**Multi-tube vortex mixer: product brief**

**Who and why**
- Clinical and research labs mix dozens of small tubes by hand, one at a time. They want a bench mixer that treats a whole rack alike.

**Use**
- At least 45 tubes of 12 x 75 mm per run, in a rack we supply.
- Other racks up to 260 x 150 mm, tubes up to 100 mm long, 4 kg in all.
- A loaded rack goes in level, straight from above.
- Tube bottoms circle on an orbit of 3 to 4.5 mm; speed adjustable over at least 1,500 to 2,000 rpm.
- Continuous runs, and timed runs up to 45 s.
- Whatever holds the tubes down keeps its height under a 100 N push, anywhere along it.

**Place**
- Smooth lab bench, under wall cupboards: at most 500 wide, 270 deep and 450 mm high when closed, knobs included.
- At most 21 kg. It must not wander at full speed.
- 5 to 35 °C, wiped with 70% ethanol, never immersed.

**Power and safety**
- 120 V mains, detachable cord with IEC 60320 C13 connector.
- IEC 61010-1; touchable metal earthed.
- "Off" stops the motor even if the control electronics fail.

**Business**
- 1,000 a year.
- Factory cost under $650, with little money for tooling.

**Who makes it**
- We are a mid-sized laboratory equipment maker with machining, sheet metal, welding and assembly. Regular suppliers offer castings, forgings, extrusions, plastic and rubber moulding, pressing, printing, plating, heat treatment, cut foam and film, and electronics.

**Design reasoning**

**What the shaking does to the machine**

I size for 4.5 kg and 1,200 to 2,400 rpm, which leaves room round the brief's figures. With a throw of 1.8 mm (orbit 3.6 mm), each orbiting kilogram pulls 0.0018 x 251² = 114 N at top speed. The tube tops stand still, so about 0.6 of the load counts: 2.7 kg, plus 0.6 kg of tray parts. That gives 3.3 x 114 = 376 N, taken as 380 N, turning 40 times a second. This force settles most of what follows.

**1. Drive the tray straight from the motor**

A belt and a separate spindle would spare the motor the side load, but add a spindle, two bearings, two pulleys and a belt. The cost aim decides for direct drive: a bought 24 V, 60 W, 3,000 rpm DC motor with an eccentric on its shaft. Its torque is 60 / 314 = 0.19 N m.

The load acts 19.5 mm above the motor's front bearing. From this alone the 8 mm shaft sees 380 x 19.5 / 50.3 = 147 MPa. The rack pushes on the pad 33 mm above the bearing; if the shaft alone bore that tilting, it would add 2.7 x 114 x 33 / 50.3 = 202 MPa, so the columns' share has to be worked out, and the shaft tested, before release. The force turns with the shaft, so this bending is steady. The motor's bearing is the weak spot, and I return to it in the check.

**2. Carry the tray on four rubber columns**

The tray must circle without spinning. Idler cranks would do it, with two bearings each. Four bonded rubber columns, 24 mm across and 70 long, do it without sliding parts. They lean by 1.8 mm in 70. I choose 40 Shore A so that the tray's twisting resonance falls below 1,200 rpm; on the columns alone I estimate 850 to 950 rpm, to be tested.

An aluminium head, 19 mm across, takes each column up through a 35 mm hole in the housing. It keeps (35 - 19) / 2 - 1.8 = 6.2 mm clear all round the orbit. Left open, the hole would let a spill run down onto the mains parts. A soft rubber gaiter closes it, bonded to the housing top. Its lip is held between a shoulder on the head and the tray, since one that only gripped could creep off; the orbit stretches its 17 mm wall to 17.9 mm at most.

The gaiters also stiffen the tray's hold. Sideways, the shear of a 1 mm wall alone gives about 3.14 x 14 x 1 x 0.35 / 17 = 0.9 N/mm, as much as a column's 12 x 1.6 x 16,300 / 70³ = 0.9 N/mm. Twice the stiffness raises the twisting resonance by 1.41, to about 1,200 to 1,340 rpm or more, inside the planned speeds. A thinner or folded wall may bring it down again; that is to be tested.

**3. Answer the force with mass and grip, not a counterweight**

The orbiting mass runs from 0.6 kg empty to 3.3 kg full. A counterweight set midway still leaves about 1.35 kg, or 154 N, at both ends. I leave it out and save the piece.

The base is a 12 mm steel plate of about 5.9 kg, and the transformer on it adds 2 kg. If the machine floated free, its 18 kg would shake by 3.3 x 1.8 / 18 = 0.33 mm. Friction under plain pads, at 0.6 of the loaded machine's 226 N, is about 135 N and could let it creep, so the four rubber feet are suction cups.

The motor hangs from the 1.5 mm housing top, and the load 21.5 mm above its flange rocks it. Its tail therefore stands in an O-ring in the base, 92.5 mm below the flange.

**4. A bearing that stays tight**

The load runs round the outer ring of the 6002 bearing, so a loose ring would creep in its seat. The aluminium holder is bored 0.025 mm under the ring's size; 40 K of warming opens it by only about 0.014 mm more than the steel. The journal is 0.005 over. C4 clearance allows for two tight rings. The tray's floor is closed over the drive.

**5. A plate that lifts level, then swings away**

A rear-hinged lid would lie flat on one tube length only. Two equal posts would mean lifting the plate off and finding a place for it. I use two 22.2 mm stainless posts, 344 mm apart, 387 and 313 mm long. Raised 167 mm, the plate clears the short post by 3.5 mm. One clamp stud then runs into a groove in the tall post and rests on its shoulder, and the plate swings aside.

The sleeves have 0.325 mm of play and guide over 66 mm, so the free end sags about 0.325 / 66 x 344 = 1.7 mm. It still clears. The upper pad hangs level with the short post's top, and its corners pass about 0.7 mm beside the post.

Each post stands in a base seat with an M6 bolt, and a slit aluminium bracket grips it higher up. The base seats, the bracket slots and the brackets' bolt holes are all wide, so the posts can follow the plate's collars before anything is tightened. A plain washer would leave the bolt's head on paint, so a toothed one bites through it and earths the post.

With its knobs loose the plate would touch the posts only through plastic sleeves, so a sprung steel ball in each collar earths it. The ball is pressed in by 0.4 mm and the post can stray by 0.325 / 2 = 0.16 mm, so they keep touching. At 3 N each, and with the sleeves pressed as hard against the posts' far sides, the two balls drag by about 4 x 0.15 x 3 = 1.8 N.

**6. Let weight press the tubes**

The 5 mm steel plate with its collars, pad and knobs weighs about 3.2 kg, so it presses with about 31 N less the balls' drag, or 29 N. Our full rack, about 0.6 kg, needs 0.6 x 0.6 x 79 = 28 N of grip at 2,000 rpm and 41 N at 2,400. Its weight and the plate's press with 35 N, so the hold at speed is to be tested. With an aluminium plate and collars they would press with only about 15 N. With steel, the pad needs a friction of 28 / 35 = 0.8 at 2,000 rpm, but 41 / 35 = 1.2 at 2,400, so the firmware must stop at 2,000 until the tray has its stops.

A knob tightened to 1.2 N m presses its M6 stud on the post with about 1.2 / (0.2 x 0.006) = 1,000 N. At a friction of 0.15 that holds 150 N per post. A 100 N push on the plate's tip, 22 mm beyond one post, loads that post with 100 x 366 / 344 = 106 N; half the plate's weight makes it 122 N.

**7. The rack and its pads**

Ten by five holes at 22 mm pitch give 50 places in a 240 x 130 x 50 mm foam block. The holes are 12.8 mm wide and 44 deep over a 6 mm floor, so the tubes cannot drop through when the rack is lifted. The two 25 mm foam pads are 297 x 175 mm, larger than the biggest rack.

**8. Controls and mains**

The front panel leans back 30° and carries a speed dial, a time dial and a three-way rocker. The speed potentiometer has its own off switch, which is to work a relay in the motor's supply, independent of the controller; the board's circuit is not drawn here. The rear has a fused C14 inlet, and an earth stud is fixed to the housing.

The gaiters alone would not keep a spill off the mains parts, since the housing top has other openings. A rubber dam rings those of the motor; it is 8 mm high, and water stands only about 4 mm deep before it runs off the edge. The lower sleeves stand 25 mm up round the posts, bedded in sealant, with an O-ring on each post above them. Sealant also fills the lap with the front housing and the threads of its three screws.

**Making 1,000 a year**

- *Housings and tray:* laser-cut and bent, because press tools or casting dies would need the tooling money we lack. Holes stay clear of bends, the post holes by only 2 mm. The housings are 1.5 mm stainless with welded corners, the tray 2 mm aluminium to keep orbiting mass low.
- *Base:* laser-cut, then drilled and milled for post seats and ring groove.
- *Support plate:* laser-cut; turned collars are welded in, then bored so that weld distortion does not reach the seats. The collars' threads are masked from the paint, since they carry the earth.
- *Posts, eccentric, holder, column ends, clamp studs:* turned from bar. The eccentric's journal is ground.
- *Post brackets:* sawn and milled.
- *Columns and feet:* rubber moulded onto metal inserts.
- *Gaiters and motor dam:* moulded in rubber.
- *Sleeves, dials, clamp knobs:* injection moulded, small enough for modest tools, with draft.
- *Pads and rack:* sawn from foam sheet; the rack is drilled.
- *Overlay and labels:* cut from polyester film.
- *Control board:* FR4, placed and soldered.
- *Bought:* motor, transformer, bearing, O-rings, sprung earth pins, inlet, rocker, potentiometers, plugs and fasteners.

**Putting it together**

1. Fit the O-ring, rubber columns, transformer and cable mounts to the open base.
2. Fit the motor, earth stud and plugs to the main housing; lower it over the columns and screw it from below.
3. Draw the mains leads out through the rear opening, connect the inlet and screw it on.
4. Put in brackets and posts. Bolt the posts down with the plate as a gauge, then tighten the brackets.
5. Build up the front housing with its controls, wire it, lay sealant along its lap, slide it in and screw it.
6. Add feet, lower sleeves in sealant, the posts' O-rings, gaiters and motor dam, then the bearing with its eccentric and holder, then the tray and lower pad.
7. Screw the earth pins into the plate's collars, and add the plate and knobs. Load the firmware, calibrate the speed and test the insulation.

**Check against the brief**

- *45 tubes:* met, 50.
- *Other racks:* met for size. With 100 mm tubes on a 6 mm floor, the short post's stud still grips 20 mm below the post's top, but the upper sleeve overlaps the post by only about 15 mm; the hold there is to be tested.
- *Level loading from above:* met for our 240 mm rack, with under 3 mm to spare beside the clamp knob and the plate swung right round to 180°; at 90° it still covers a corner of the rack. Met for a 260 mm rack too, but only off centre: centred, the clamp knob overhangs its end by about 7 mm, and the pad leaves (297 - 260) / 2 = 18.5 mm to shift it away.
- *4 kg:* missed at speed. At 2,000 rpm such a rack needs 0.6 x 4 x 79 = 190 N of grip on the pad, but its weight and the plate's press with only 68 N. The tray needs adjustable stops against the rack's sides, though each 0.1 kg of them adds 11 N to the drive's load. It has to be worked out how they rise past the lower pad, whose top lies 9 mm above the tray's lips, and still clear the upper pad when the plate is right down. Until then heavy racks need the plate pushed down before it is locked, or a lower speed. Forces are worked at 4.5 kg, but 380 N is several times the usual side load of such a motor and will shorten its front bearing's life. This stays open: that life has to be worked out, and the motor needs a front bearing rated for the load, or the eccentric a counterweight, which would cut the pull to about 154 N.
- *Orbit:* met at the tray, 3.6 mm where 3 to 4.5 mm is asked; the tube bottoms follow it through foam, which is to be tested.
- *Speed and timed runs:* to be tested with the firmware; the plan is 1,200 to 2,400 rpm, at first only to 2,000, and 60 s. The gaiters may lift the tray's twisting resonance into the lower part of this range.
- *100 N on the plate:* to be tested, also on wet posts; the working above gives 150 N against 122 N, with an assumed friction.
- *Size:* met, about 445 x 236 x 404 mm without the plugged-in mains cord; the limit is 500 x 270 x 450 mm.
- *Mass:* met, 18.5 kg of the 21 kg allowed.
- *No wandering:* to be tested; it depends on a smooth, clean bench. What the suction cups must add to the 135 N of friction, against a pull of up to 380 N, has to be worked out first.
- *Temperature and ethanol:* to be tested. The housing's top is sealed, but its rear and its panel are not, and the tray's corners are open, so spills must be wiped at once. A spill test must prove the gaiters, the dam and the other seals, and a long run the gaiters' life at 40 turns a second. Closed, the column holes no longer let warm air out, so the heat of motor and transformer in continuous runs at 35 °C is to be tested as well.
- *Mains connection:* met, C14 inlet for 120 V.
- *Earthing:* missed for the tray, which stands on rubber and reaches earth only through the drive's bearings. It needs a flexible earth lead, which would bend 40 x 3,600 x 1,000 = 144 million times in 1,000 hours; its strands, slack and fixings have to be found by trial. To be tested for the base and the front housing, which toothed washers join to the earthed main housing, for the posts, whose earth runs through toothed washers and threadlocked bolts, and for the plate, which reaches the posts through its sprung balls while the knobs are loose.
- *IEC 61010-1 and safe "off":* to be tested. The relay that cuts the motor's supply is not in the model yet; its circuit has to be drawn, and tried with the controller failed, before any machine is released.
- *Cost:* not costed; parts and labour have to be priced against the $650. Direct drive, no counterweight, bent sheet and small moulds serve it.

The model that follows still lacks the relay, the tray's earth lead and the tray's stops. The lead guards people from electric shock, so no machine may be released without it, nor before the spill and earth tests are passed. The tray's stops hold up release for any rack heavier than ours: at 2,000 rpm one of 1 kg already needs 0.6 x 1 x 79 = 47 N of grip, and its weight and the plate's press with only 39 N.

design.py (build123d, millimetres) builds the pieces and their assembly, and ends with product, the parts list, where each made piece names the folder of its shop programs. Its other words: bodies: what moves as one, the first standing still; joins: how the copies of a body hold; joints: a tree, each at 0 in the pose drawn; after: joints that move first; holds_by: the pair that keeps a setting, or hand, or load; stops: copies that meet at the end of a range; loops: pins that close a linkage; followers: pushed along until they touch; springs: their two ends; order: each copy with the way it comes from, and how far; show: about six seconds of the product at work; comes_out: pulls right out; along: threaded on before the wire is fixed; beside: lies by the product; flexes: a piece that bends as the hinge; carries: the load of its use; yearly: how many are made in a year; spec: the ratings, loads, sizes and flows of such a product; turn: leaves its place by turning; harnesses: wires and cables with their ends, holds and runs, cut to length. Part 1 of 2:

FILE: design.py
"""Multi-tube vortex mixer. The motor stands on the z axis; the rear is -y and the controls face +y."""

from math import atan, cos, degrees, radians, sin, tan

from build123d import *


INCH = 25.4
CLEAR = {3: 3.4, 4: 4.5, 5: 5.5, 6: 6.6}  # clearance holes
FLANGE_HOLE = 5  # for M4 into a bent flange, whose nuts stray by 0.4
CLINCH_HOLE, STANDOFF_D = 5.4, 4.2
STANDING = (Align.CENTER, Align.CENTER, Align.MIN)
HANGING = (Align.CENTER, Align.CENTER, Align.MAX)


def corners(x, y):
    return [(x, y), (-x, y), (-x, -y), (x, -y)]


# Feet and base
FOOT_D, FOOT_H, FOOT_NECK_D, FOOT_RIM = 44, 10, 18, 1
FOOT_STUD_Z = 8.5  # underside of the moulded-in bolt's head
FEET = corners(162, 59)
BASE_L, BASE_W, BASE_T = 371, 178, 12
BASE_TOP = FOOT_H + BASE_T
EDGE_SCREW_Y = 84
REAR_SCREWS = [(x, -EDGE_SCREW_Y) for x in (-112, 0, 112)]
FRONT_SCREWS = [(x, EDGE_SCREW_Y) for x in (-128, 0, 128)]
SIDE_SCREWS = corners(178, 38)
BASE_SCREWS = REAR_SCREWS + SIDE_SCREWS + FRONT_SCREWS

# Housings; their heights count from the top of the base
WIDTH, DEPTH, HEIGHT, SHEET = 381, 190, 88, 1.5
BEND = 2 * SHEET  # outside radius
SEAM = 0.2
FLANGE = 20
LUG_Y, LUG_L, SPACER_NOTCH_D = 51, 42, 28  # two lugs under each side wall; notches in the rear flange
DECK = BASE_TOP + HEIGHT
SLOPE, UNDERCUT = 30, 25  # the panel leans back from upright; the chin rises from level
BROW_Y, BROW_Z, NOSE_Z = 100, HEIGHT - SHEET, 20
NOSE_Y = BROW_Y + (BROW_Z - NOSE_Z) * tan(radians(SLOPE))
CHIN_Y = NOSE_Y - NOSE_Z / tan(radians(UNDERCUT))
TOP_FLANGE_Y, LOW_FLANGE_Y = 82.5, 77  # the flanges end 7 past their clinch nuts
CHEEK_GAP_X = WIDTH / 2 - SHEET - SEAM  # brow and chin reach this far toward the cheeks

# Rear panel: x and height
INLET_AT, INLET_HOLE, INLET_PITCH, INLET_FLANGE_T = (-59, 25), (27.5, 31.5), 36, 3  # IEC 60320 C14 with fuse
INLET_SCREWS = [(INLET_AT[0] + side * INLET_PITCH / 2, INLET_AT[1]) for side in (-1, 1)]
INLET_TABS = {"L": (-7, 8), "N": (-7, -2), "PE": (0, -10)}  # N behind its pin; L at the far end of the fuse, which the other pin feeds
INLET_DEPTH, TAB_L = 20, 9
SWITCH_PLUG_AT, PORT_PLUG_AT = (-59, 66), (67.5, 25)
PLUG_FACE, PLUG_HOLE = (31, 16), (27.5, 12.5)
EARTH_AT = (-114, 50)  # under the rating label
LABEL_T, RATING_CORNER, WARNING_CORNER, HAZARD_CORNER = 0.2, 3, 0.5, 1
RATING_AT, RATING_LABEL, WARNING_LABEL = (-147.5, 54), (77, 51), (101, 24)
HAZARD_AT, HAZARD_SIDE = (-25, 18), 13

# Front panel: x to the user's right and y up the slope, from the line of the controls
CONTROL_LINE = 42  # down the slope from the brow
PANEL = Plane((0, BROW_Y + CONTROL_LINE * sin(radians(SLOPE)), BROW_Z - CONTROL_LINE * cos(radians(SLOPE))),
              x_dir=(-1, 0, 0), z_dir=(0, cos(radians(SLOPE)), sin(radians(SLOPE))))
DIALS, ROCKER_AT = [(9, 0), (63, 0)], (120, 0)
BUSH_D, BUSH_HOLE, POT_SHAFT_D, POT_FLAT = 7, 7.5, 6, 1.5
ROCKER_HOLE, ROCKER_DEPTH, ROCKER_TABS, ROCKER_PIVOT, ROCKER_TILT = (12.2, 27.2), 14, (-9, 0, 9), -2, 12  # tabs: run, common, timer
BEZEL_T = 2.5
OVERLAY, OVERLAY_T, OVERLAY_RISE, ROCKER_WINDOW = (278, 63), 0.5, 2, (13, 29)
TICKS = range(0, 301, 30)  # off, then 1 to 10, clockwise from straight down
TICK_FROM, TICK_TO, TICK_W, TICK_DEPTH = 11, 14, 0.15, 0.3
DIAL_SKIRT_D, DIAL_D, DIAL_H, DIAL_SCREW_Z, DIAL_LIFT = 17, 13.5, 15, 8, 1.5
DIAL_RECESS_H, DIAL_SKIRT_H, DIAL_BORE_TOP = 2.5, 4, 12.5
DIAL_SCREW_D, DIAL_FLAT_Z = 2.5, 5.5

# Inside the rocker switch, with heights from the overlay's face: a sprung plunger rides on a see-saw blade
SWITCH_FLOOR, TRUNNION_D, SWITCH_PLAY = 1 - ROCKER_DEPTH, 2, 0.1
STEM_D, STEM_END, PEG_D, PEG_ARM = 4, -8.5, 1, 3
PLUNGER_D, PLUNGER_L = 2, 7
SPRING_D, SPRING_WIRE, SPRING_COILS, SPRING_FREE, SPRING_FITTED = 1.9, 0.3, 14, 12, 8
BLADE_L, BLADE_W, BLADE_T, BLADE_PIVOT, BEAD_D, CONTACT_D = 20, 5, 0.4, -12, 1.2, 2
NOTCH_SLOPE, RUN_FLANK, TIMER_FLANK, RUN_ARM_Y, TIMER_ARM_Y = 45, 1.5, 4, -3, 6
NOTCH_Z, BLADE_ARM_Z = 0.4, 0.8  # above the blade's pivot
NOSE_AT = BLADE_PIVOT + NOTCH_Z + PLUNGER_D / 2 / cos(radians(NOTCH_SLOPE))
SPRING_Z = NOSE_AT + PLUNGER_L - PLUNGER_D / 2
BLADE_TILT = degrees(atan(PEG_ARM * sin(radians(ROCKER_TILT)) / (ROCKER_PIVOT - BLADE_PIVOT - PEG_ARM * cos(radians(ROCKER_TILT)))))
CONTACT_Z = BLADE_PIVOT + (BLADE_ARM_Z - BLADE_T - CONTACT_D / 2) / cos(radians(BLADE_TILT)) - ROCKER_TABS[2] * tan(radians(BLADE_TILT))

# Control board, behind the panel with its parts facing inward; x as the product's
BOARD_X, BOARD_Y, BOARD_T, BOARD_GAP = (-85, 82), (-24, 28), 1.6, 12
BOARD_SCREWS = [(x, y) for x in (76, -79) for y in (-18, 22)]
POT_PINS, POT_LUGS, POT_SWITCH_PINS = [(x, -7.5) for x in (-2.5, 0, 2.5)], [(-4.8, 0), (4.8, 0)], [(-2.5, 4), (2.5, 4)]

# Posts
POST_D, POST_X, TALL_L, SHORT_L, POST_CHAMFER = 7 / 8 * INCH, 172, 387, 313, 1.5
POSTS = [(POST_X, 0), (-POST_X, 0)]
GROOVE_D, GROOVE_W, GROOVE_BELOW_TOP = 19.5, 18, 18
POST_HOLE = 27
POST_SEAT_D, POST_SEAT, POST_TAP = 23, 5, 18  # wide, so that the posts are set to the collars before they are bolted
POST_Z = BASE_TOP - POST_SEAT
POST_WASHER_T = 0.7  # toothed, to earth the post through the base's paint
BRACKET_W, BRACKET_L, BRACKET_T, BRACKET_TAP = 40, 54, 16, 18
BRACKET_SLOT = (24, 22.3)  # leaves the post's spacing free until the pinch screw draws it shut
SLIT_W, PINCH_X, PINCH_L, PINCH_TAP = 2, -17.5, 40, 42
BRACKET_HOLE = 8.5  # under the washers: the bracket follows the post by 1.25 each way
BRACKET_REACH = WIDTH / 2 - SHEET - POST_X
BRACKET_BOLT_Y, BRACKET_Z = 19, 74

# Drive: the shaft stands bare under the tray, without a counterweight; the steel base on its suction feet is the reaction mass
THROW = 1.8  # half the orbit
MOTOR_SCREWS, MOTOR_BOSS_D, SHAFT_D = corners(47.14 / 2, 47.14 / 2), 23, 8  # NEMA 23 screw pattern
MOTOR_HOLE, SPARE_HOLE, SPARE_HOLES = 23.5, 4, [(18, 0), (0, 18), (-18, 0), (0, -18)]
MOTOR_D, MOTOR_L, SHAFT_L, SHAFT_FLAT, MOTOR_LEAD_Z = 54, 98, 24, 3.5, -66
MOTOR_Z = DECK - SHEET
BASE_OPENING_D = MOTOR_D + 2.5  # takes the motor's tail
STEADY_CORD, STEADY_GROOVE_W = 5, 5.5  # an O-ring in the opening steadies the tail, so that the motor does not rock the deck
STEADY_GROOVE_D = MOTOR_D + 2 * 0.85 * STEADY_CORD
BEARING_D, BEARING_OD, BEARING_W, INNER_RING_D = 15, 32, 9, 20.4  # 6002-2RS with C4 clearance, since both rings are tight
JOURNAL_D, BEARING_SEAT_D = BEARING_D + 0.005, BEARING_OD - 0.025  # k5, and the tight end of N7: the load runs round the outer ring, and the aluminium opens when warm
ECCENTRIC_D, ECCENTRIC_H, ECCENTRIC_SCREW_Z = 20, 6.5, 3.5
SHAFT_PILOT_D, REAM_SHORT = SHAFT_D - 0.2, 0.5  # the floor of the eccentric's bore stays as drilled
HOLDER_D, HOLDER_H, HOLDER_LIP_D = 50, 10.5, 28
HOLDER_SCREWS = [(20.5, 0), (0, 20.5), (-20.5, 0), (0, -20.5)]
TRANSFORMER_X, TRANSFORMER_CORE, TRANSFORMER_COIL, TRANSFORMER_LEAD_Z = 92, (86, 40, 72), 74, 22
TRANSFORMER_SCREWS = [(TRANSFORMER_X + x, 0) for x in (-49.5, 49.5)]

# Tray and spacers
TRAY_L, TRAY_W, TRAY_H, TRAY_T, TRAY_Z = 302, 180, 18, 2, DECK + 26
LIP_CHAMFER = 13.5
SPACER_X, SPACER_Y, SPACER_HOLE, SPACER_D = 133.5, 66, 35, 19
SPACERS = corners(SPACER_X, SPACER_Y)
TOP_SCREWS = [(x, 89.5) for x in (-165, 0, 165)]  # clear of the gaiters
RUBBER_D, RUBBER_L = 24, 70  # of 40 Shore A, to keep the tray's twisting resonance low; the gaiters raise it, perhaps past the lowest speed
SPACER_HEX, SPACER_FLANGE, SPACER_STUD_L, SPACER_TAP = 17, 8, 11, 11
SPIGOT_D, SPIGOT_L = 12, 6  # knurled, and bonded into the rubber
RELIEF_D, RELIEF_W = 6.4, 2.5  # behind the M8 thread
RUBBER_Z = BASE_TOP + SPACER_FLANGE
SPACER_HEAD_L = TRAY_Z - RUBBER_Z - RUBBER_L

# Seals on the housing top, against spills
GAITER_D, GAITER_FOOT_T, GAITER_WALL, GAITER_LIP_Z, GAITER_H = 45, 1, 1, 15, TRAY_Z - DECK
SPACER_NECK_D, SPACER_SHOULDER = 17, SPACER_HEAD_L - GAITER_H + GAITER_LIP_Z  # the gaiter's lip is held between this shoulder and the tray
DAM_D, DAM_BORE, DAM_H = 84, 78, 8  # round the motor's holes, and low enough to reach the eccentric's screw
POST_RING_BORE, POST_RING_CORD = 22, 3

# Tray pads and drive heights
PAD_L, PAD_W, PAD_T = 297, 175, 25
BEARING_Z = TRAY_Z - HOLDER_H
ECCENTRIC_Z = BEARING_Z - ECCENTRIC_H
SHAFT_SEAT = MOTOR_Z + SHAFT_L - ECCENTRIC_Z  # depth of the eccentric's blind bore

# Support plate: of steel, since its weight is what presses the tubes onto the pad
PLATE_L, PLATE_W, PLATE_T, PLATE_CORNER = 306, 176, 5, 8
PLATE_Z = TRAY_Z + TRAY_T + 2 * PAD_T
PLATE_TOP = PLATE_Z + PLATE_T
COLLAR_D, COLLAR_H, COLLAR_NECK_D, COLLAR_NECK_L, COLLAR_BORE, COLLAR_EDGE = 44.5, 38, 32, 25, 26, 1
COLLAR_HOLE = COLLAR_NECK_D + 0.3
SLEEVE_L, SLEEVE_D, SLEEVE_BORE, SLEEVE_FLANGE_D, SLEEVE_FLANGE_T = 25, COLLAR_BORE + 0.05, 22.55, 31, 1.5
DRAFT, FLANGE_THINNING = 0.75, 0.08
BARB, BARB_L = 0.4, 2.5  # a ring on the sleeve's tail keeps it in the collar
BARB_GROOVE_D, BARB_GROOVE_DEEP = COLLAR_BORE + 1, SLEEVE_L - SLEEVE_FLANGE_T - BARB_L - 0.4  # from the collar's ends
BARB_GROOVES = (BARB_GROOVE_DEEP - COLLAR_NECK_L, COLLAR_H - BARB_GROOVE_DEEP - BARB_L)  # their lower edges
STUD_D, STUD_L, STUD_Z, KNOB_GAP = 6, 34, 11, 8
STUD_PROUD = COLLAR_D / 2 + KNOB_GAP - POST_D / 2
EARTH_PIN_D, EARTH_PIN_L, EARTH_BALL_D, EARTH_BALL_PROUD, EARTH_PIN_Z = 4, 9, 2.5, 0.4, 4  # low enough to stay below the groove when the plate hangs there
KNOB_HUB_D, KNOB_L, KNOB_NECK, KNOB_R, WING_T = 14, 20, 6, 18.5, 4
KNOB_TURNS = (15, 75)  # where the wings stand when tight
SWING_LIFT = POST_Z + TALL_L - GROOVE_BELOW_TOP - GROOVE_W + STUD_D / 2 - PLATE_TOP - STUD_Z

# Foam rack for 12 x 75 tubes, set down in front of the controls
RACK_L, RACK_W, RACK_H, RACK_Y = 240, 130, 50, 250
RACK_HOLE, RACK_PITCH, RACK_COLUMNS, RACK_ROWS = 12.8, 22, 10, 5
RACK_FLOOR, RACK_LEAD_IN, TUBE_L = 6, 1, 75  # the tubes stand on the floor, and press it onto the pad
RUN_LIFT = RACK_FLOOR + TUBE_L

# Cable tie mounts, screwed to the base
TIE_MOUNTS, TIE_SCREW_X = [(-10, -60), (66, 60), (-45, 50)], 10
TIE_SCREWS = [(x + TIE_SCREW_X, y) for x, y in TIE_MOUNTS]
BASE_THREADS = ((4, 0.7, TRANSFORMER_SCREWS + TIE_SCREWS), (6, 1, FEET), (8, 1.25, SPACERS))


def folded(*outside, thickness=SHEET):
    """Section of a bent sheet, from the corners of its outer face; the metal lies to their left."""
    with BuildSketch() as section:
        with BuildLine():
            FilletPolyline(*outside, radius=2 * thickness)
            offset(amount=thickness, side=Side.LEFT)
        make_face()
    return section.sketch


def make_base():
    with BuildPart() as base:
        with BuildSketch():
            RectangleRounded(BASE_L, BASE_W, 1)
            Circle(BASE_OPENING_D / 2, mode=Mode.SUBTRACT)
        extrude(amount=-BASE_T)
        with Locations((0, 0, -BASE_T / 2)):
            Cylinder(STEADY_GROOVE_D / 2, STEADY_GROOVE_W, mode=Mode.SUBTRACT)
        with Locations(BASE_SCREWS):
            Hole(FLANGE_HOLE / 2)
        for d, _, places in BASE_THREADS:
            with Locations(places):
                Hole(d / 2)
        with Locations(POSTS):
            CounterBoreHole(CLEAR[6] / 2, POST_SEAT_D / 2, POST_SEAT)
    return base.part


def make_foot():
    with BuildPart() as foot:
        with BuildSketch(Plane.XZ):
            with BuildLine():
                rim, neck = FOOT_D / 2, FOOT_NECK_D / 2
                ThreePointArc((0, 2.5), (10, 2), (rim - 2, 0))
                Polyline((rim - 2, 0), (rim, 0), (rim, FOOT_RIM))
                ThreePointArc((rim, FOOT_RIM), (16, 4.5), (neck, 6.5))
                Polyline((neck, 6.5), (neck, FOOT_H), (0, FOOT_H), (0, 2.5))
            make_face()
        revolve()
        with Locations(Location((0, 0, FOOT_STUD_Z), (180, 0, 0))):
            add(make_hex_bolt(12), mode=Mode.SUBTRACT)
    return foot.part


def make_housing():
    x, y = WIDTH / 2, DEPTH / 2
    with BuildPart() as housing:
        with BuildSketch(Plane.XZ.offset(-y)):
            add(folded((x, 0), (x, HEIGHT), (-x, HEIGHT), (-x, 0)))
        extrude(amount=DEPTH - BEND)
        with BuildSketch(Plane.YZ):
            add(folded((0, HEIGHT), (-y, HEIGHT), (-y, 0), (FLANGE - y, 0)))
        extrude(amount=x - BEND, both=True)
        # The rear wall laps the side walls; the corners are welded shut and dressed, and their filler is left off
        with Locations((0, SHEET / 2 - y, HEIGHT / 2)):
            Box(WIDTH, SHEET, HEIGHT - 2 * BEND)
        with Locations([(side * (x - SHEET / 2), SHEET + SEAM - y) for side in (1, -1)]):
            Box(SHEET, BEND, HEIGHT - BEND, align=(Align.CENTER, Align.MIN, Align.MIN))
        with Locations(corners(x, LUG_Y)):
            Box(BEND, LUG_L + 2 * SHEET, BEND + 1, align=STANDING, mode=Mode.SUBTRACT)
        with BuildSketch(Plane.XZ.offset(LUG_Y), Plane.XZ.offset(-LUG_Y)):
            add(folded((x - FLANGE, 0), (x, 0), (x, FLANGE)))
            mirror(about=Plane.YZ)
        extrude(amount=LUG_L / 2, both=True)
        with BuildSketch():
            with Locations(SPACERS):
                Circle(SPACER_NOTCH_D / 2)
            with Locations(REAR_SCREWS + SIDE_SCREWS):
                Circle(CLINCH_HOLE / 2)
        extrude(amount=SHEET, mode=Mode.SUBTRACT)
        with BuildSketch(Plane.XY.offset(HEIGHT)):
            add(deck_holes())
        extrude(amount=-SHEET, mode=Mode.SUBTRACT)
        with BuildSketch(Plane.XZ.offset(y)):
            add(rear_holes())
            with Locations(INLET_SCREWS):
                Circle(3 / 2)
        extrude(amount=-SHEET, mode=Mode.SUBTRACT)
        with BuildSketch(Plane.YZ):
            with Locations((BRACKET_BOLT_Y, BRACKET_Z), (-BRACKET_BOLT_Y, BRACKET_Z)):
                Circle(BRACKET_HOLE / 2)
        extrude(amount=x, both=True, mode=Mode.SUBTRACT)
    return housing.part


def deck_holes():
    with BuildSketch() as holes:
        Circle(MOTOR_HOLE / 2)
        for d, places in ((SPACER_HOLE, SPACERS), (POST_HOLE, POSTS), (CLEAR[4], MOTOR_SCREWS), (FLANGE_HOLE, TOP_SCREWS), (SPARE_HOLE, SPARE_HOLES)):
            with Locations(places):
                Circle(d / 2)
    return holes.sketch


def rear_holes():
    with BuildSketch() as holes:
        with Locations(INLET_AT):
            Rectangle(*INLET_HOLE)
        with Locations(SWITCH_PLUG_AT, PORT_PLUG_AT):
            Rectangle(*PLUG_HOLE)
        with Locations(EARTH_AT):
            Circle(2)
    return holes.sketch


def control_holes():
    with BuildSketch() as holes:
        with Locations(DIALS):
            Circle(BUSH_HOLE / 2)
        with Locations(ROCKER_AT):
            Rectangle(*ROCKER_HOLE)
    return holes.sketch


PANEL_TOP = CONTROL_LINE - BEND * tan(radians(90 - SLOPE) / 2)  # the panel's flat part, between its bends
PANEL_BOTTOM = CONTROL_LINE - (BROW_Z - NOSE_Z) / cos(radians(SLOPE)) + BEND * tan(radians(90 + SLOPE - UNDERCUT) / 2)
BROW_END_Y = BROW_Y - (CONTROL_LINE - PANEL_TOP)  # where the flat parts of brow and chin end
CHIN_L = NOSE_Z / sin(radians(UNDERCUT)) - BEND * tan(radians(90 + SLOPE - UNDERCUT) / 2)


def cheek_corners():
    """The cheek that closes each end of the front housing, as (y, z); its first edge is bent from the panel."""
    top, bottom = (PANEL.from_local_coords((0, y, -BEND)) for y in (PANEL_TOP + BEND / cos(radians(SLOPE)), PANEL_BOTTOM))
    back, nose_y = DEPTH / 2 + SEAM, NOSE_Y - BEND
    return [(top.Y, top.Z), (bottom.Y, bottom.Z), (nose_y, (nose_y - CHIN_Y) * tan(radians(UNDERCUT))), (back, 0), (back, BROW_Z)]


def make_front():
    x = WIDTH / 2
    with BuildPart() as front:
        with BuildSketch(Plane.YZ):
            add(folded((LOW_FLANGE_Y, 0), (CHIN_Y, 0), (NOSE_Y, NOSE_Z), (BROW_Y, BROW_Z), (TOP_FLANGE_Y, BROW_Z)))
        extrude(amount=x - BEND, both=True)
        # Chin and brow are welded to the cheeks and dressed, and the filler is left off
        with BuildSketch(Plane.YZ):
            add(folded((LOW_FLANGE_Y, 0), (CHIN_Y, 0), (CHIN_Y + CHIN_L * cos(radians(UNDERCUT)), CHIN_L * sin(radians(UNDERCUT)))))
            with Locations((BROW_END_Y, BROW_Z)):
                Rectangle(BROW_END_Y - DEPTH / 2, SHEET, align=Align.MAX)
        extrude(amount=CHEEK_GAP_X, both=True)
        with BuildSketch(Plane(PANEL.from_local_coords((0, PANEL_TOP, 0)), x_dir=PANEL.x_dir, z_dir=-PANEL.y_dir)):
            with Locations([(side * (x - BEND), -BEND) for side in (1, -1)]):
                Circle(BEND)
                Circle(BEND - SHEET, mode=Mode.SUBTRACT)
            Rectangle(WIDTH, 2 * BEND, mode=Mode.INTERSECT)
            Rectangle(WIDTH - 2 * BEND, 2 * BEND, mode=Mode.SUBTRACT)
        extrude(amount=PANEL_TOP - PANEL_BOTTOM)
        with BuildSketch(Plane.YZ.offset(-x), Plane.YZ.offset(x - SHEET)):
            Polygon(*cheek_corners()[::-1], align=None)
        extrude(amount=SHEET)
        with BuildSketch(PANEL):
            add(control_holes())
            with Locations([(-u, v) for u, v in BOARD_SCREWS]):
                Circle(STANDOFF_D / 2)
        extrude(amount=-SHEET, mode=Mode.SUBTRACT)
        with Locations([(*p, 0) for p in FRONT_SCREWS] + [(*p, BROW_Z - SHEET) for p in TOP_SCREWS]):
            Cylinder(CLINCH_HOLE / 2, SHEET, align=STANDING, mode=Mode.SUBTRACT)
    return front.part


def overlay_outline():
    with BuildSketch() as outline:
        with Locations((0, OVERLAY_RISE)):
            RectangleRounded(*OVERLAY, 4)
        add(control_holes(), mode=Mode.SUBTRACT)
        with Locations(ROCKER_AT):
            Rectangle(*ROCKER_WINDOW, mode=Mode.SUBTRACT)
    return outline.sketch


def make_overlay():
    with BuildPart() as overlay:
        extrude(overlay_outline(), OVERLAY_T)
        with BuildSketch(Plane.XY.offset(OVERLAY_T)):
            with Locations(DIALS), Locations([Rot(Z=-90 - a) for a in TICKS]), Locations(((TICK_FROM + TICK_TO) / 2, 0)):
                Rectangle(TICK_TO - TICK_FROM, TICK_W)
        extrude(amount=-TICK_DEPTH, mode=Mode.SUBTRACT)
    return overlay.part


def make_label(size, corner):
    with BuildPart() as label:
        with BuildSketch():
            RectangleRounded(*size, corner)
        extrude(amount=LABEL_T)
    return label.part


def make_rating_label():
    return make_label(RATING_LABEL, RATING_CORNER)


def make_warning_label():
    return make_label(WARNING_LABEL, WARNING_CORNER)


def make_hazard_label():
    with BuildPart() as label:
        with BuildSketch() as outline:
            Triangle(a=HAZARD_SIDE, b=HAZARD_SIDE, c=HAZARD_SIDE)
            fillet(outline.vertices(), HAZARD_CORNER)
        extrude(amount=LABEL_T)
    return label.part


def make_post(length):
    with BuildPart() as post:
        Cylinder(POST_D / 2, length, align=STANDING)
        chamfer(post.edges().sort_by(Axis.Z)[-1], POST_CHAMFER)
        chamfer(post.edges().sort_by(Axis.Z)[0], 0.5)
        Cylinder(3, POST_TAP, align=STANDING, mode=Mode.SUBTRACT)
        Cylinder(2.5, POST_TAP + 3, align=STANDING, mode=Mode.SUBTRACT)
    return post.part


def make_short_post():
    return make_post(SHORT_L)


def make_tall_post():
    with BuildPart() as post:
        add(make_post(TALL_L))
        with BuildSketch(Plane.XY.offset(TALL_L - GROOVE_BELOW_TOP)):
            Circle(POST_D)
            Circle(GROOVE_D / 2, mode=Mode.SUBTRACT)
        extrude(amount=-GROOVE_W, mode=Mode.SUBTRACT)
    return post.part


def make_bracket():
    with BuildPart() as bracket:
        with Locations((BRACKET_REACH - BRACKET_W / 2, 0)):
            Box(BRACKET_W, BRACKET_L, BRACKET_T)
        with BuildSketch():
            SlotOverall(*BRACKET_SLOT)
            Rectangle(BRACKET_W, SLIT_W, align=(Align.MAX, Align.CENTER))
        extrude(amount=BRACKET_T, both=True, mode=Mode.SUBTRACT)
        with Locations(Plane.YZ.offset(BRACKET_REACH)), Locations((BRACKET_BOLT_Y, 0), (-BRACKET_BOLT_Y, 0)):
            Hole(3, BRACKET_TAP)
            Hole(2.5, BRACKET_TAP + 3)
        with Locations(Location((PINCH_X, BRACKET_L / 2, 0), (-90, 0, 0))):
            for d, depth in ((CLEAR[5], BRACKET_L / 2), (5, PINCH_TAP), (4.2, PINCH_TAP + 3)):
                Cylinder(d / 2, depth, align=HANGING, mode=Mode.SUBTRACT)
    return bracket.part


def make_eccentric():
    """Built about its journal; the blind bore lies THROW toward -x, and its floor sits on the end of the motor shaft."""
    with BuildPart() as eccentric:
        Cylinder(ECCENTRIC_D / 2, ECCENTRIC_H, align=STANDING)
        Cylinder(JOURNAL_D / 2, ECCENTRIC_H + BEARING_W, align=STANDING)
        chamfer(eccentric.edges().sort_by(Axis.Z)[-1], 0.5)
        with Locations((-THROW, 0)):
            Cylinder(SHAFT_PILOT_D / 2, SHAFT_SEAT, align=STANDING, mode=Mode.SUBTRACT)
            Cylinder(SHAFT_D / 2, SHAFT_SEAT - REAM_SHORT, align=STANDING, mode=Mode.SUBTRACT)
        with Locations(Location((0, 0, ECCENTRIC_SCREW_Z), (0, 90, 0))):
            Cylinder(2, ECCENTRIC_D, align=STANDING, mode=Mode.SUBTRACT)
    return eccentric.part


def make_holder():
    """Its mouth is the origin. It hangs mouth down, and the lip keeps the tray's closed floor clear of the inner ring."""
    with BuildPart() as holder:
        Cylinder(HOLDER_D / 2, HOLDER_H, align=HANGING)
        CounterBoreHole(HOLDER_LIP_D / 2, BEARING_SEAT_D / 2, BEARING_W)
        chamfer(holder.edges().filter_by(GeomType.CIRCLE).group_by(Axis.Z)[-1], 0.5)
        with Locations(HOLDER_SCREWS):
            Hole(2)
    return holder.part


def make_spigot():
    with BuildPart() as spigot:
        Cylinder(SPIGOT_D / 2, SPIGOT_L, align=STANDING)
        chamfer(spigot.edges().sort_by(Axis.Z)[-1], 1)
    return spigot.part


def make_spacer_head():
    with BuildPart() as head:
        Cylinder(SPACER_D / 2, SPACER_SHOULDER, align=STANDING)
        Cylinder(SPACER_NECK_D / 2, SPACER_HEAD_L, align=STANDING)
        chamfer(head.edges().sort_by(Axis.Z)[-1], 0.5)
        add(make_spigot(), rotation=(180, 0, 0))
        with Locations((0, 0, SPACER_HEAD_L)):
            Hole(2, SPACER_TAP)
            Hole(3.3 / 2, SPACER_TAP + 2)
    return head.part


def make_spacer_foot():
    with BuildPart() as foot:
        with BuildSketch():
            RegularPolygon(SPACER_HEX / 2, 6, major_radius=False)
        extrude(amount=-SPACER_FLANGE)
        add(make_spigot())
        with Locations((0, 0, -SPACER_FLANGE)):
            Cylinder(RELIEF_D / 2, RELIEF_W, align=HANGING)
        with Locations((0, 0, -SPACER_FLANGE - RELIEF_W)):
            Cylinder(4, SPACER_STUD_L - RELIEF_W, align=HANGING)
        chamfer(foot.edges().sort_by(Axis.Z)[0], 1)
    return foot.part


def make_spacer_rubber():
    with BuildPart() as rubber:
        Cylinder(RUBBER_D / 2, RUBBER_L, align=STANDING)
        with Locations(Location(), Location((0, 0, RUBBER_L), (180, 0, 0))):
            add(make_spigot(), mode=Mode.SUBTRACT)
    return rubber.part


def make_gaiter():
    """Drawn as fitted: its foot lies round the hole in the housing top, and its lip THROW toward +x, round the spacer head."""
    with BuildPart() as gaiter:
        Cylinder(GAITER_D / 2, GAITER_FOOT_T, align=STANDING)
        for wall, lip_d, mode in ((GAITER_WALL, SPACER_D + 2 * GAITER_WALL, Mode.ADD), (0, SPACER_NECK_D, Mode.SUBTRACT)):
            with BuildSketch():
                Circle(SPACER_HOLE / 2 + wall)
            with BuildSketch(Plane.XY.offset(GAITER_LIP_Z)):
                with Locations((THROW, 0)):
                    Circle(SPACER_D / 2 + wall)
            loft(mode=mode)
            with Locations((THROW, 0, GAITER_LIP_Z)):
                Cylinder(lip_d / 2, GAITER_H - GAITER_LIP_Z, align=STANDING, mode=mode)
    return gaiter.part


def make_dam():
    return make_ring(DAM_D, DAM_BORE, DAM_H)


def tray_holes():
    with BuildSketch() as holes:
        with Locations(SPACERS + HOLDER_SCREWS):
            Circle(CLEAR[4] / 2)
    return holes.sketch


def make_tray():
    with BuildPart() as tray:
        for plane, across, along in ((Plane.XZ, TRAY_L / 2, TRAY_W / 2), (Plane.YZ, TRAY_W / 2, TRAY_L / 2)):
            with BuildSketch(plane):
                add(folded((-across, TRAY_H), (-across, 0), (across, 0), (across, TRAY_H), thickness=TRAY_T))
            extrude(amount=along - 2 * TRAY_T, both=True)
        chamfer(tray.edges().group_by(Axis.Z)[-1].group_by(SortBy.LENGTH)[0], LIP_CHAMFER)
        extrude(tray_holes(), TRAY_T, mode=Mode.SUBTRACT)
    return tray.part


def make_pad():
    with BuildPart() as pad:
        Box(PAD_L, PAD_W, PAD_T, align=STANDING)
    return pad.part


def make_rack():
    with BuildPart() as rack:
        Box(RACK_L, RACK_W, RACK_H, align=STANDING)
        with Locations((0, 0, RACK_H)), GridLocations(RACK_PITCH, RACK_PITCH, RACK_COLUMNS, RACK_ROWS):
            CounterSinkHole(RACK_HOLE / 2, RACK_HOLE / 2 + RACK_LEAD_IN, RACK_H - RACK_FLOOR, 90)  # takes a 12 x 75 tube
    return rack.part


def make_plate():
    with BuildPart() as plate:
        with BuildSketch() as outline:
            with BuildLine():
                for side in (1, -1):
                    tip = CenterArc((side * POST_X, 0), COLLAR_D / 2, 0, 360, mode=Mode.PRIVATE)
                    upper = PointArcTangentLine((side * PLATE_L / 2, PLATE_W / 2), tip, Side.LEFT if side > 0 else Side.RIGHT)
                    lower = PointArcTangentLine((side * PLATE_L / 2, -PLATE_W / 2), tip, Side.RIGHT if side > 0 else Side.LEFT)
                    ThreePointArc(upper @ 1, (side * (POST_X + COLLAR_D / 2), 0), lower @ 1)
                    Line((PLATE_L / 2, side * PLATE_W / 2), (-PLATE_L / 2, side * PLATE_W / 2))
            make_face()
            fillet([v for v in outline.vertices() if abs(v.Y) > COLLAR_D], PLATE_CORNER)
            with Locations(POSTS):
                Circle(COLLAR_HOLE / 2, mode=Mode.SUBTRACT)
        extrude(amount=PLATE_T)
    return plate.part


def make_collar():
    with BuildPart() as collar:
        Cylinder(COLLAR_D / 2, COLLAR_H, align=STANDING)
        chamfer(collar.edges().sort_by(Axis.Z)[-1], COLLAR_EDGE)
        Cylinder(COLLAR_NECK_D / 2, COLLAR_NECK_L, align=HANGING)
        Hole(COLLAR_BORE / 2)
        with Locations([(0, 0, z) for z in BARB_GROOVES]):
            Cylinder(BARB_GROOVE_D / 2, BARB_L, align=STANDING, mode=Mode.SUBTRACT)
        with Locations(Location((0, 0, STUD_Z), (0, 90, 0))):
            Cylinder(STUD_D / 2, COLLAR_D, align=STANDING, mode=Mode.SUBTRACT)
        with Locations(Location((0, 0, EARTH_PIN_Z), (-90, 0, 0))):
            Cylinder(EARTH_PIN_D / 2, COLLAR_D, align=STANDING, mode=Mode.SUBTRACT)
    return collar.part


def make_sleeve():
    """The bore is closest on the post at the flange, and opens from there by its draft; the flange thins toward its rim."""
    bore, wall, rim, tail = SLEEVE_BORE / 2, SLEEVE_D / 2, SLEEVE_FLANGE_D / 2, SLEEVE_FLANGE_T - SLEEVE_L
    with BuildPart() as sleeve:
        with BuildSketch(Plane.XZ):
            Polygon((bore, SLEEVE_FLANGE_T), (bore + SLEEVE_L * tan(radians(DRAFT)), tail), (wall - 0.3, tail), (wall + BARB, tail + BARB_L - 0.5),
                    (wall + BARB, tail + BARB_L), (wall, tail + BARB_L + 0.05), (wall, 0), (rim, FLANGE_THINNING), (rim, SLEEVE_FLANGE_T - FLANGE_THINNING), align=None)
        revolve()
    return sleeve.part


def make_stud():
    """Its tip is the origin; the knurled end is moulded into the knob."""
    with BuildPart() as stud:
        Cylinder(STUD_D / 2, STUD_L, align=STANDING)
        chamfer(stud.edges().filter_by(GeomType.CIRCLE), 0.6)
    return stud.part


def make_knob():
    with BuildPart() as knob:
        with BuildSketch(Plane.XY.offset(KNOB_L)) as star:
            Circle(KNOB_HUB_D / 2)
            with PolarLocations(0, 3):
                RectangleRounded(KNOB_R, WING_T, 1.5, align=(Align.MIN, Align.CENTER))
            fillet([v for v in star.vertices() if abs(Vector(v.X, v.Y).length - KNOB_HUB_D / 2) < 0.01], 2)
        extrude(amount=KNOB_NECK - KNOB_L, taper=1)
        with BuildSketch(Plane.XY.offset(KNOB_NECK)):
            Circle(KNOB_HUB_D / 2 - 0.4)
        extrude(amount=-KNOB_NECK, taper=1)
        with Locations((0, 0, -STUD_PROUD)):
            add(make_stud(), mode=Mode.SUBTRACT)
        with Locations((0, 0, KNOB_L)):
            Cone(3, 3.5, 2, align=HANGING, mode=Mode.SUBTRACT)  # cored against sink
    return knob.part


def moulded_dial():
    """The pointer lies toward -y."""
    with BuildPart() as dial:
        with BuildSketch():
            Circle(DIAL_SKIRT_D / 2)
        extrude(amount=DIAL_SKIRT_H, taper=3)
        with BuildSketch() as grip:
            Circle(DIAL_D / 2)
            with PolarLocations(DIAL_D / 2 + 1.5, 6, start_angle=0):
                Circle(2, mode=Mode.SUBTRACT)
        extrude(amount=DIAL_H - 1, taper=1)
        Cone(DIAL_D / 2 - 0.8, DIAL_D / 2 - 1.1, DIAL_H, align=STANDING)
        with BuildSketch():
            Rectangle(2.4, DIAL_SKIRT_D / 2 - 0.4, align=(Align.CENTER, Align.MAX))
        extrude(amount=DIAL_H - 1, taper=2)
        Cone(DIAL_D / 2, DIAL_D / 2 - 0.3, DIAL_RECESS_H, align=STANDING, mode=Mode.SUBTRACT)  # covers the nut
        Cone(POT_SHAFT_D / 2 + 0.17, POT_SHAFT_D / 2 + 0.05, DIAL_BORE_TOP, align=STANDING, mode=Mode.SUBTRACT)
        with BuildSketch(Plane.XY.offset(DIAL_BORE_TOP)):  # keys on the shaft's flat
            with Locations((0, POT_FLAT + 0.1)):
                Rectangle(POT_SHAFT_D, 2, align=(Align.CENTER, Align.MIN))
        extrude(amount=DIAL_FLAT_Z - DIAL_BORE_TOP, taper=0.7)
    return dial.part


def make_dial():
    with BuildPart() as dial:
        add(moulded_dial())
        with Locations(Location((0, 0, DIAL_SCREW_Z), (-90, 0, 0))):
            Cylinder(DIAL_SCREW_D / 2, DIAL_D, align=STANDING, mode=Mode.SUBTRACT)
    return dial.part


def make_board():
    (x0, x1), (y0, y1) = BOARD_X, BOARD_Y
    with BuildPart() as board:
        with BuildSketch():
            with Locations((x0, y0)):
                Rectangle(x1 - x0, y1 - y0, align=Align.MIN)
            with Locations(BOARD_SCREWS):
                Circle(1.6, mode=Mode.SUBTRACT)
            for d, pins in ((1, POT_PINS + POT_SWITCH_PINS), (1.8, POT_LUGS)):
                with Locations([(u - x, v + y) for x, y in DIALS for u, v in pins]):
                    Circle(d / 2, mode=Mode.SUBTRACT)
        extrude(amount=BOARD_T)
    return board.part


# Bought units, all but the rocker switch by their outsides only
def make_motor():
    with BuildPart() as motor:
        with BuildSketch():
            RectangleRounded(57, 57, 4)
        extrude(amount=-7)
        Cylinder(MOTOR_D / 2, MOTOR_L, align=HANGING)
        chamfer(motor.edges().sort_by(Axis.Z)[0], 1.5)
        Cylinder(MOTOR_BOSS_D / 2, 3, align=STANDING)
        with Locations((0, 0, 3)):
            Hole(MOTOR_BOSS_D / 2 - 1.5, 1)  # the bearing lies below the boss's rim
        with Locations((0, 0, MOTOR_LEAD_Z)):
            Cylinder(7, MOTOR_D + 20, rotation=(90, 0, 0))  # brush caps
            Cylinder(4, MOTOR_D / 2 + 3, rotation=(0, -90, 0), align=STANDING)  # lead grommet
        with Locations(MOTOR_SCREWS):
            Hole(2)
        Hole(SHAFT_D / 2, 20)
    return motor.part


def make_motor_shaft():
    with BuildPart() as shaft:
        with Locations((0, 0, SHAFT_L)):
            Cylinder(SHAFT_D / 2 - 0.01, SHAFT_L + 20, align=HANGING)
        chamfer(shaft.edges().sort_by(Axis.Z)[-1], 0.6)
        with Locations((SHAFT_FLAT, 0, ECCENTRIC_Z - MOTOR_Z)):
            Box(1, SHAFT_D, SHAFT_L, align=(Align.MIN, Align.CENTER, Align.MIN), mode=Mode.SUBTRACT)
    return shaft.part


def make_transformer():
    with BuildPart() as transformer:
        length, stack, height = TRANSFORMER_CORE
        Box(length + 26, stack, 1.5, align=STANDING)
        Box(length, stack, height, align=STANDING)
        with BuildSketch(Plane.XZ):
            with Locations((0, height / 2)):
                RectangleRounded(56, 42, 4)
        extrude(amount=TRANSFORMER_COIL / 2, both=True)
        with Locations([(x - TRANSFORMER_X, y) for x, y in TRANSFORMER_SCREWS]):
            Hole(CLEAR[4] / 2)
    return transformer.part


def make_inlet():
    with BuildPart() as inlet:
        with BuildSketch() as flange:
            Polygon((-13.5, -17), (13.5, -17), (23, 0), (13.5, 17), (-13.5, 17), (-23, 0), align=None)
            fillet(flange.vertices(), 4)
        extrude(amount=INLET_FLANGE_T)
        Box(INLET_HOLE[0] - 0.4, INLET_HOLE[1] - 0.4, INLET_DEPTH, align=HANGING)
        with BuildSketch(Plane.XY.offset(INLET_FLANGE_T)) as socket:
            with Locations((0, -7)):
                Rectangle(24.5, 16.5)
            chamfer(socket.vertices().group_by(Axis.Y)[0], 4.5)
        extrude(amount=-17, mode=Mode.SUBTRACT)
        with BuildSketch(Plane.XY.offset(INLET_FLANGE_T)):  # seam round the fuse drawer
            with Locations((0, 8)):
                Rectangle(23, 11.5)
                Rectangle(22, 10.5, mode=Mode.SUBTRACT)
                with GridLocations(19.5, 0, 2, 1):  # slits behind its two catches
                    Rectangle(1, 11)
                with GridLocations(24, 0, 2, 1):  # notches for the screwdriver
                    Rectangle(1.5, 2.5)
        extrude(amount=-2, mode=Mode.SUBTRACT)
        for x, y, length in ((-7, -5, 12), (7, -5, 12), (0, -9, 15)):
            with Locations((x, y, INLET_FLANGE_T - 17)):
                Box(2, 4, length, align=STANDING)
        with Locations([(*p, -INLET_DEPTH) for p in INLET_TABS.values()]):
            Box(4.8, 0.8, TAB_L, align=HANGING)
        with Locations([(side * INLET_PITCH / 2, 0, INLET_FLANGE_T) for side in (1, -1)]):
            CounterSinkHole(CLEAR[3] / 2, 3.36, counter_sink_angle=90)
    return inlet.part


def make_plug(bevel):
    """Blanking plug: its face lies toward +y; two sprung wings catch behind the panel."""
    (face_l, face_w), (hole_l, hole_w) = PLUG_FACE, PLUG_HOLE
    edge, grip = hole_l / 2, SHEET + 0.3
    with BuildPart() as plug:
        with BuildSketch() as face:
            Rectangle(face_l, 2, align=(Align.CENTER, Align.MIN))
            chamfer(face.vertices().group_by(Axis.Y)[-1], bevel)
        extrude(amount=face_w / 2, both=True, taper=0.5)
        chamfer(plug.edges().filter_by(Axis.X).group_by(Axis.Y)[-2], bevel)
        with BuildSketch():  # wings
            Polygon((edge - 4.5, 0.5), (edge - 4.5, -11), (edge - 1.5, -11), (edge + 0.5, -grip - 0.6), (edge + 0.5, -grip), (edge, -grip),
                    (edge, -0.8), (edge - 1.2, -0.8), (edge - 1.2, -3), (edge - 2.4, -9.6), (edge - 3.3, -9.6), (edge - 3.3, 0.5), align=None)
            mirror(about=Plane.YZ)
        extrude(amount=hole_w / 2 - 0.25, both=True)
    return plug.part


def make_switch_plug():
    with BuildPart() as plug:
        add(make_plug(1.2))
        with BuildSketch(Plane.XZ.offset(-2)):
            RectangleRounded(21, 9, 1.5)
        extrude(amount=0.4, mode=Mode.SUBTRACT)
    return plug.part


def make_port_plug():
    return make_plug(0.6)


def make_rocker_body():
    # The three metal tabs are drawn in one with the case
    width, length = (size - 0.2 for size in ROCKER_HOLE)
    with BuildPart() as body:
        Box(15, 32, BEZEL_T, align=STANDING)
        chamfer(body.edges().group_by(Axis.Z)[-1], 1)
        Box(width, length, ROCKER_DEPTH, align=HANGING)
        with BuildSketch(Plane.YZ):  # snap arms
            Polygon((length / 2, -9), (length / 2 + 0.6, -SHEET - OVERLAY_T), (length / 2, -SHEET - OVERLAY_T), align=None)
            mirror(about=Plane.YZ)
        extrude(amount=4, both=True)
        with BuildSketch(Plane.XY.offset(BEZEL_T)):
            RectangleRounded(9.4, 25, 2.5)
        extrude(amount=SWITCH_FLOOR - BEZEL_T, mode=Mode.SUBTRACT)
        with Locations((0, 0, ROCKER_PIVOT)):
            Cylinder((TRUNNION_D + SWITCH_PLAY) / 2, width, rotation=(0, 90, 0), mode=Mode.SUBTRACT)
        with BuildSketch(Plane.YZ):  # the common tab ends in the blade's cradle, the outer tabs in contacts
            with Locations((0, BLADE_PIVOT)):
                Rectangle(2 * BEAD_D, BLADE_PIVOT - SWITCH_FLOOR, align=(Align.CENTER, Align.MAX))
                Circle(BEAD_D / 2, mode=Mode.SUBTRACT)
            with Locations([(y, CONTACT_Z) for y in ROCKER_TABS[::2]]):
                Circle(CONTACT_D / 2)
            Rectangle(length, -2 * SWITCH_FLOOR, mode=Mode.INTERSECT)
        extrude(amount=2, both=True)
        with Locations([(0, y, -ROCKER_DEPTH) for y in ROCKER_TABS]):
            Box(4.8, 0.8, TAB_L, align=HANGING)
    return body.part


def make_rocker():
    with BuildPart() as rocker:
        with BuildSketch(Plane.YZ):
            with BuildLine():
                ThreePointArc((-11, 7), (0, 5.5), (11, 7))
                Polyline((11, 7), (11.5, -3), (-11.5, -3), (-11, 7))
            make_face()
        extrude(amount=4.5, both=True)
        fillet(rocker.edges().filter_by(GeomType.LINE).filter_by(Plane.YZ).group_by(Axis.Z)[-1], 2)
        with Locations((0, 0, ROCKER_PIVOT)):
            Cylinder(TRUNNION_D / 2, 11, rotation=(0, 90, 0))
        Cylinder(STEM_D / 2, -STEM_END, align=HANGING)  # guides the plunger, and its pegs tip the blade
        with Locations((0, 0, ROCKER_PIVOT - PEG_ARM)):
            Cylinder(PEG_D / 2, BLADE_W + 2, rotation=(0, 90, 0))
        with Locations((0, 0, SPRING_Z + SPRING_FITTED)):
            Cylinder((PLUNGER_D + SWITCH_PLAY) / 2, SPRING_FITTED + PLUNGER_L, align=HANGING, mode=Mode.SUBTRACT)
    return rocker.part


def make_plunger():
    """The centre of its nose is the origin."""
    with BuildPart() as plunger:
        Sphere(PLUNGER_D / 2)
        Cylinder(PLUNGER_D / 2, PLUNGER_L - PLUNGER_D / 2, align=STANDING)
    return plunger.part


def make_contact_blade():
    """It rocks on its bead. The notch holds standby; the plunger snaps over the short flank into run, and slides back down the long one from timer."""
    across, up = cos(radians(NOTCH_SLOPE)), sin(radians(NOTCH_SLOPE))
    with BuildPart() as blade:
        with BuildSketch(Plane.YZ):
            add(folded((BLADE_L / 2, BLADE_ARM_Z), (TIMER_ARM_Y, BLADE_ARM_Z), (TIMER_FLANK * across, NOTCH_Z + TIMER_FLANK * up), (0, NOTCH_Z),
                       (-RUN_FLANK * across, NOTCH_Z + RUN_FLANK * up), (RUN_ARM_Y, BLADE_ARM_Z), (-BLADE_L / 2, BLADE_ARM_Z), thickness=BLADE_T))
            Circle(BEAD_D / 2)
        extrude(amount=BLADE_W / 2, both=True)
        with BuildSketch(Plane.YZ.offset(BLADE_W / 2), Plane.YZ.offset(-BLADE_W / 2 - BLADE_T)):  # forks for the rocker's pegs
            height = ROCKER_PIVOT - PEG_ARM - BLADE_PIVOT + PEG_D
            Rectangle(3, height, align=(Align.CENTER, Align.MIN))
            with Locations((0, height)):
                SlotOverall(4 * PEG_D, PEG_D + SWITCH_PLAY, rotation=90, mode=Mode.SUBTRACT)
        extrude(amount=BLADE_T)
    return blade.part


def make_pot_body():
    with BuildPart() as pot:
        with Locations((0, -1.5)):
            Box(11, 13, BOARD_GAP - SHEET, align=HANGING)
        Cylinder(BUSH_D / 2, 5, align=STANDING)
        Hole(POT_SHAFT_D / 2, 5)
        for d, pins in ((0.8, POT_PINS + POT_SWITCH_PINS), (1.6, POT_LUGS)):
            with Locations([(*p, SHEET - BOARD_GAP) for p in pins]):
                Cylinder(d / 2, 3.5, align=HANGING)
    return pot.part

def make_pot_shaft():
    with BuildPart() as shaft:
        with Locations((0, 0, -5)):
            Cylinder(POT_SHAFT_D / 2 - 0.02, 20, align=STANDING)
        with Locations((0, POT_FLAT, 8)):
            Box(POT_SHAFT_D, 2, 7, align=(Align.CENTER, Align.MIN, Align.MIN), mode=Mode.SUBTRACT)
    return shaft.part


def make_tie_mount():
    with BuildPart() as mount:
        with Locations((TIE_SCREW_X / 2, 0)):
            Box(TIE_SCREW_X + 10, 10, 1.5, align=STANDING)
        with Locations((TIE_SCREW_X, 0)):
            Hole(CLEAR[4] / 2)
        Box(9, 7, 7, align=STANDING)
        with Locations((0, 0, 4)):
            Box(4.5, 7, 1.8, align=STANDING, mode=Mode.SUBTRACT)
    return mount.part


# Standard parts
def make_ring(outside, bore, height):
    with BuildPart() as ring:
        Cylinder(outside / 2, height, align=STANDING)
        Hole(bore / 2)
    return ring.part


def make_o_ring(bore, cord):
    with BuildPart() as ring:
        Torus((bore + cord) / 2, cord / 2)
    return ring.part


def make_screw(d, length, head_d, head_h):
    with BuildPart() as screw:
        Cylinder(head_d / 2, head_h, align=STANDING)
        fillet(screw.edges().sort_by(Axis.Z)[-1], 0.6 * head_h)
        Cylinder(d / 2, length, align=HANGING)
    return screw.part


def make_pan_screw(d, length, head_d, head_h):
    with BuildPart() as screw:
        add(make_screw(d, length, head_d, head_h))
        with Locations((0, 0, head_h)), PolarLocations(0, 2, angular_range=180):
            Box(1.1 * d, d / 4, 0.6 * head_h, align=HANGING, mode=Mode.SUBTRACT)
    return screw.part


def make_button_screw():
    with BuildPart() as screw:
        add(make_screw(4, 8, 7.6, 2.2))
        with BuildSketch(Plane.XY.offset(2.2)):
            RegularPolygon(1.25, 6, major_radius=False)
        extrude(amount=-1.3, mode=Mode.SUBTRACT)
    return screw.part


def make_cap_screw(length):
    with BuildPart() as screw:
        Cylinder(4.25, 5, align=STANDING)
        Cylinder(2.5, length, align=HANGING)
    return screw.part


def make_countersunk_screw():
    with BuildPart() as screw:
        Cone(1.5, 3.36, 1.86, align=HANGING)
        Cylinder(1.5, 10, align=HANGING)
        for size in ((3, 0.8), (0.8, 3)):
            Box(*size, 1.5, align=HANGING, mode=Mode.SUBTRACT)
    return screw.part


def make_set_screw(d, length):
    with BuildPart() as screw:
        Cylinder(d / 2, length, align=HANGING)
    return screw.part


def make_earth_pin():
    """The tip of its sprung ball, half pressed in, is the origin."""
    with BuildPart() as pin:
        with Locations((0, 0, EARTH_BALL_PROUD)):
            Cylinder(EARTH_PIN_D / 2, EARTH_PIN_L, align=STANDING)
        with Locations((0, 0, EARTH_BALL_D / 2)):
            Sphere(EARTH_BALL_D / 2)
    return pin.part


def make_earth_stud():
    with BuildPart() as stud:
        Cylinder(2, 12, align=STANDING)
    return stud.part


def make_nut(d, flats, height):
    with BuildPart() as nut:
        with BuildSketch():
            RegularPolygon(flats / 2, 6, major_radius=False)
            Circle(d / 2, mode=Mode.SUBTRACT)
        extrude(amount=height)
    return nut.part


def make_hex_bolt(length):
    with BuildPart() as bolt:
        with BuildSketch():
            RegularPolygon(5, 6, major_radius=False)
        extrude(amount=4)
        Cylinder(3, length, align=HANGING)
    return bolt.part


def make_clinch_nut():
    with BuildPart() as nut:
        Cylinder(3.95, 2, align=STANDING)
        Cylinder(CLINCH_HOLE / 2, 0.9, align=HANGING)
        Hole(2)
    return nut.part


def make_lock_washer(bore=4.3, outside=8.6, thickness=0.5):
    with BuildPart() as washer:
        with BuildSketch():
            Circle(outside / 2)
            Circle(bore / 2, mode=Mode.SUBTRACT)
            with PolarLocations(outside / 2, 8):
                Rectangle(2, 1.2, mode=Mode.SUBTRACT)
        extrude(amount=thickness)
    return washer.part


# Places
FLIP = Rot(180, 0, 0)
REAR = Location(Plane.XZ.offset(DEPTH / 2)) * Pos(0, BASE_TOP)
FRONT = Pos(0, 0, BASE_TOP) * Location(PANEL)
BOARD = FRONT * Location((0, 0, -BOARD_GAP), (0, 180, 0))
TRAY = Pos(THROW, 0, TRAY_Z)
ROCKER = FRONT * Pos(*ROCKER_AT, OVERLAY_T)
SIDES = [Rot(Z=0), Rot(Z=180)]  # the tall post's, the short post's
COLLARS = [side * Pos(POST_X, 0, PLATE_TOP) for side in SIDES]
STUDS = [collar * Location((POST_D / 2, 0, STUD_Z), (0, 90, turn)) for collar, turn in zip(COLLARS, KNOB_TURNS)]
BRACKETS = [Pos(0, 0, BASE_TOP + BRACKET_Z) * Rot(Y=turn) * Pos(POST_X, 0) for turn in (0, 180)]  # both pinch screws face the front
BRACKET_BOLTS = [bracket * Location((BRACKET_REACH + SHEET, y, 0), (0, 90, 0)) for bracket in BRACKETS for y in (BRACKET_BOLT_Y, -BRACKET_BOLT_Y)]
LEAN = degrees(atan(THROW / RUBBER_L))
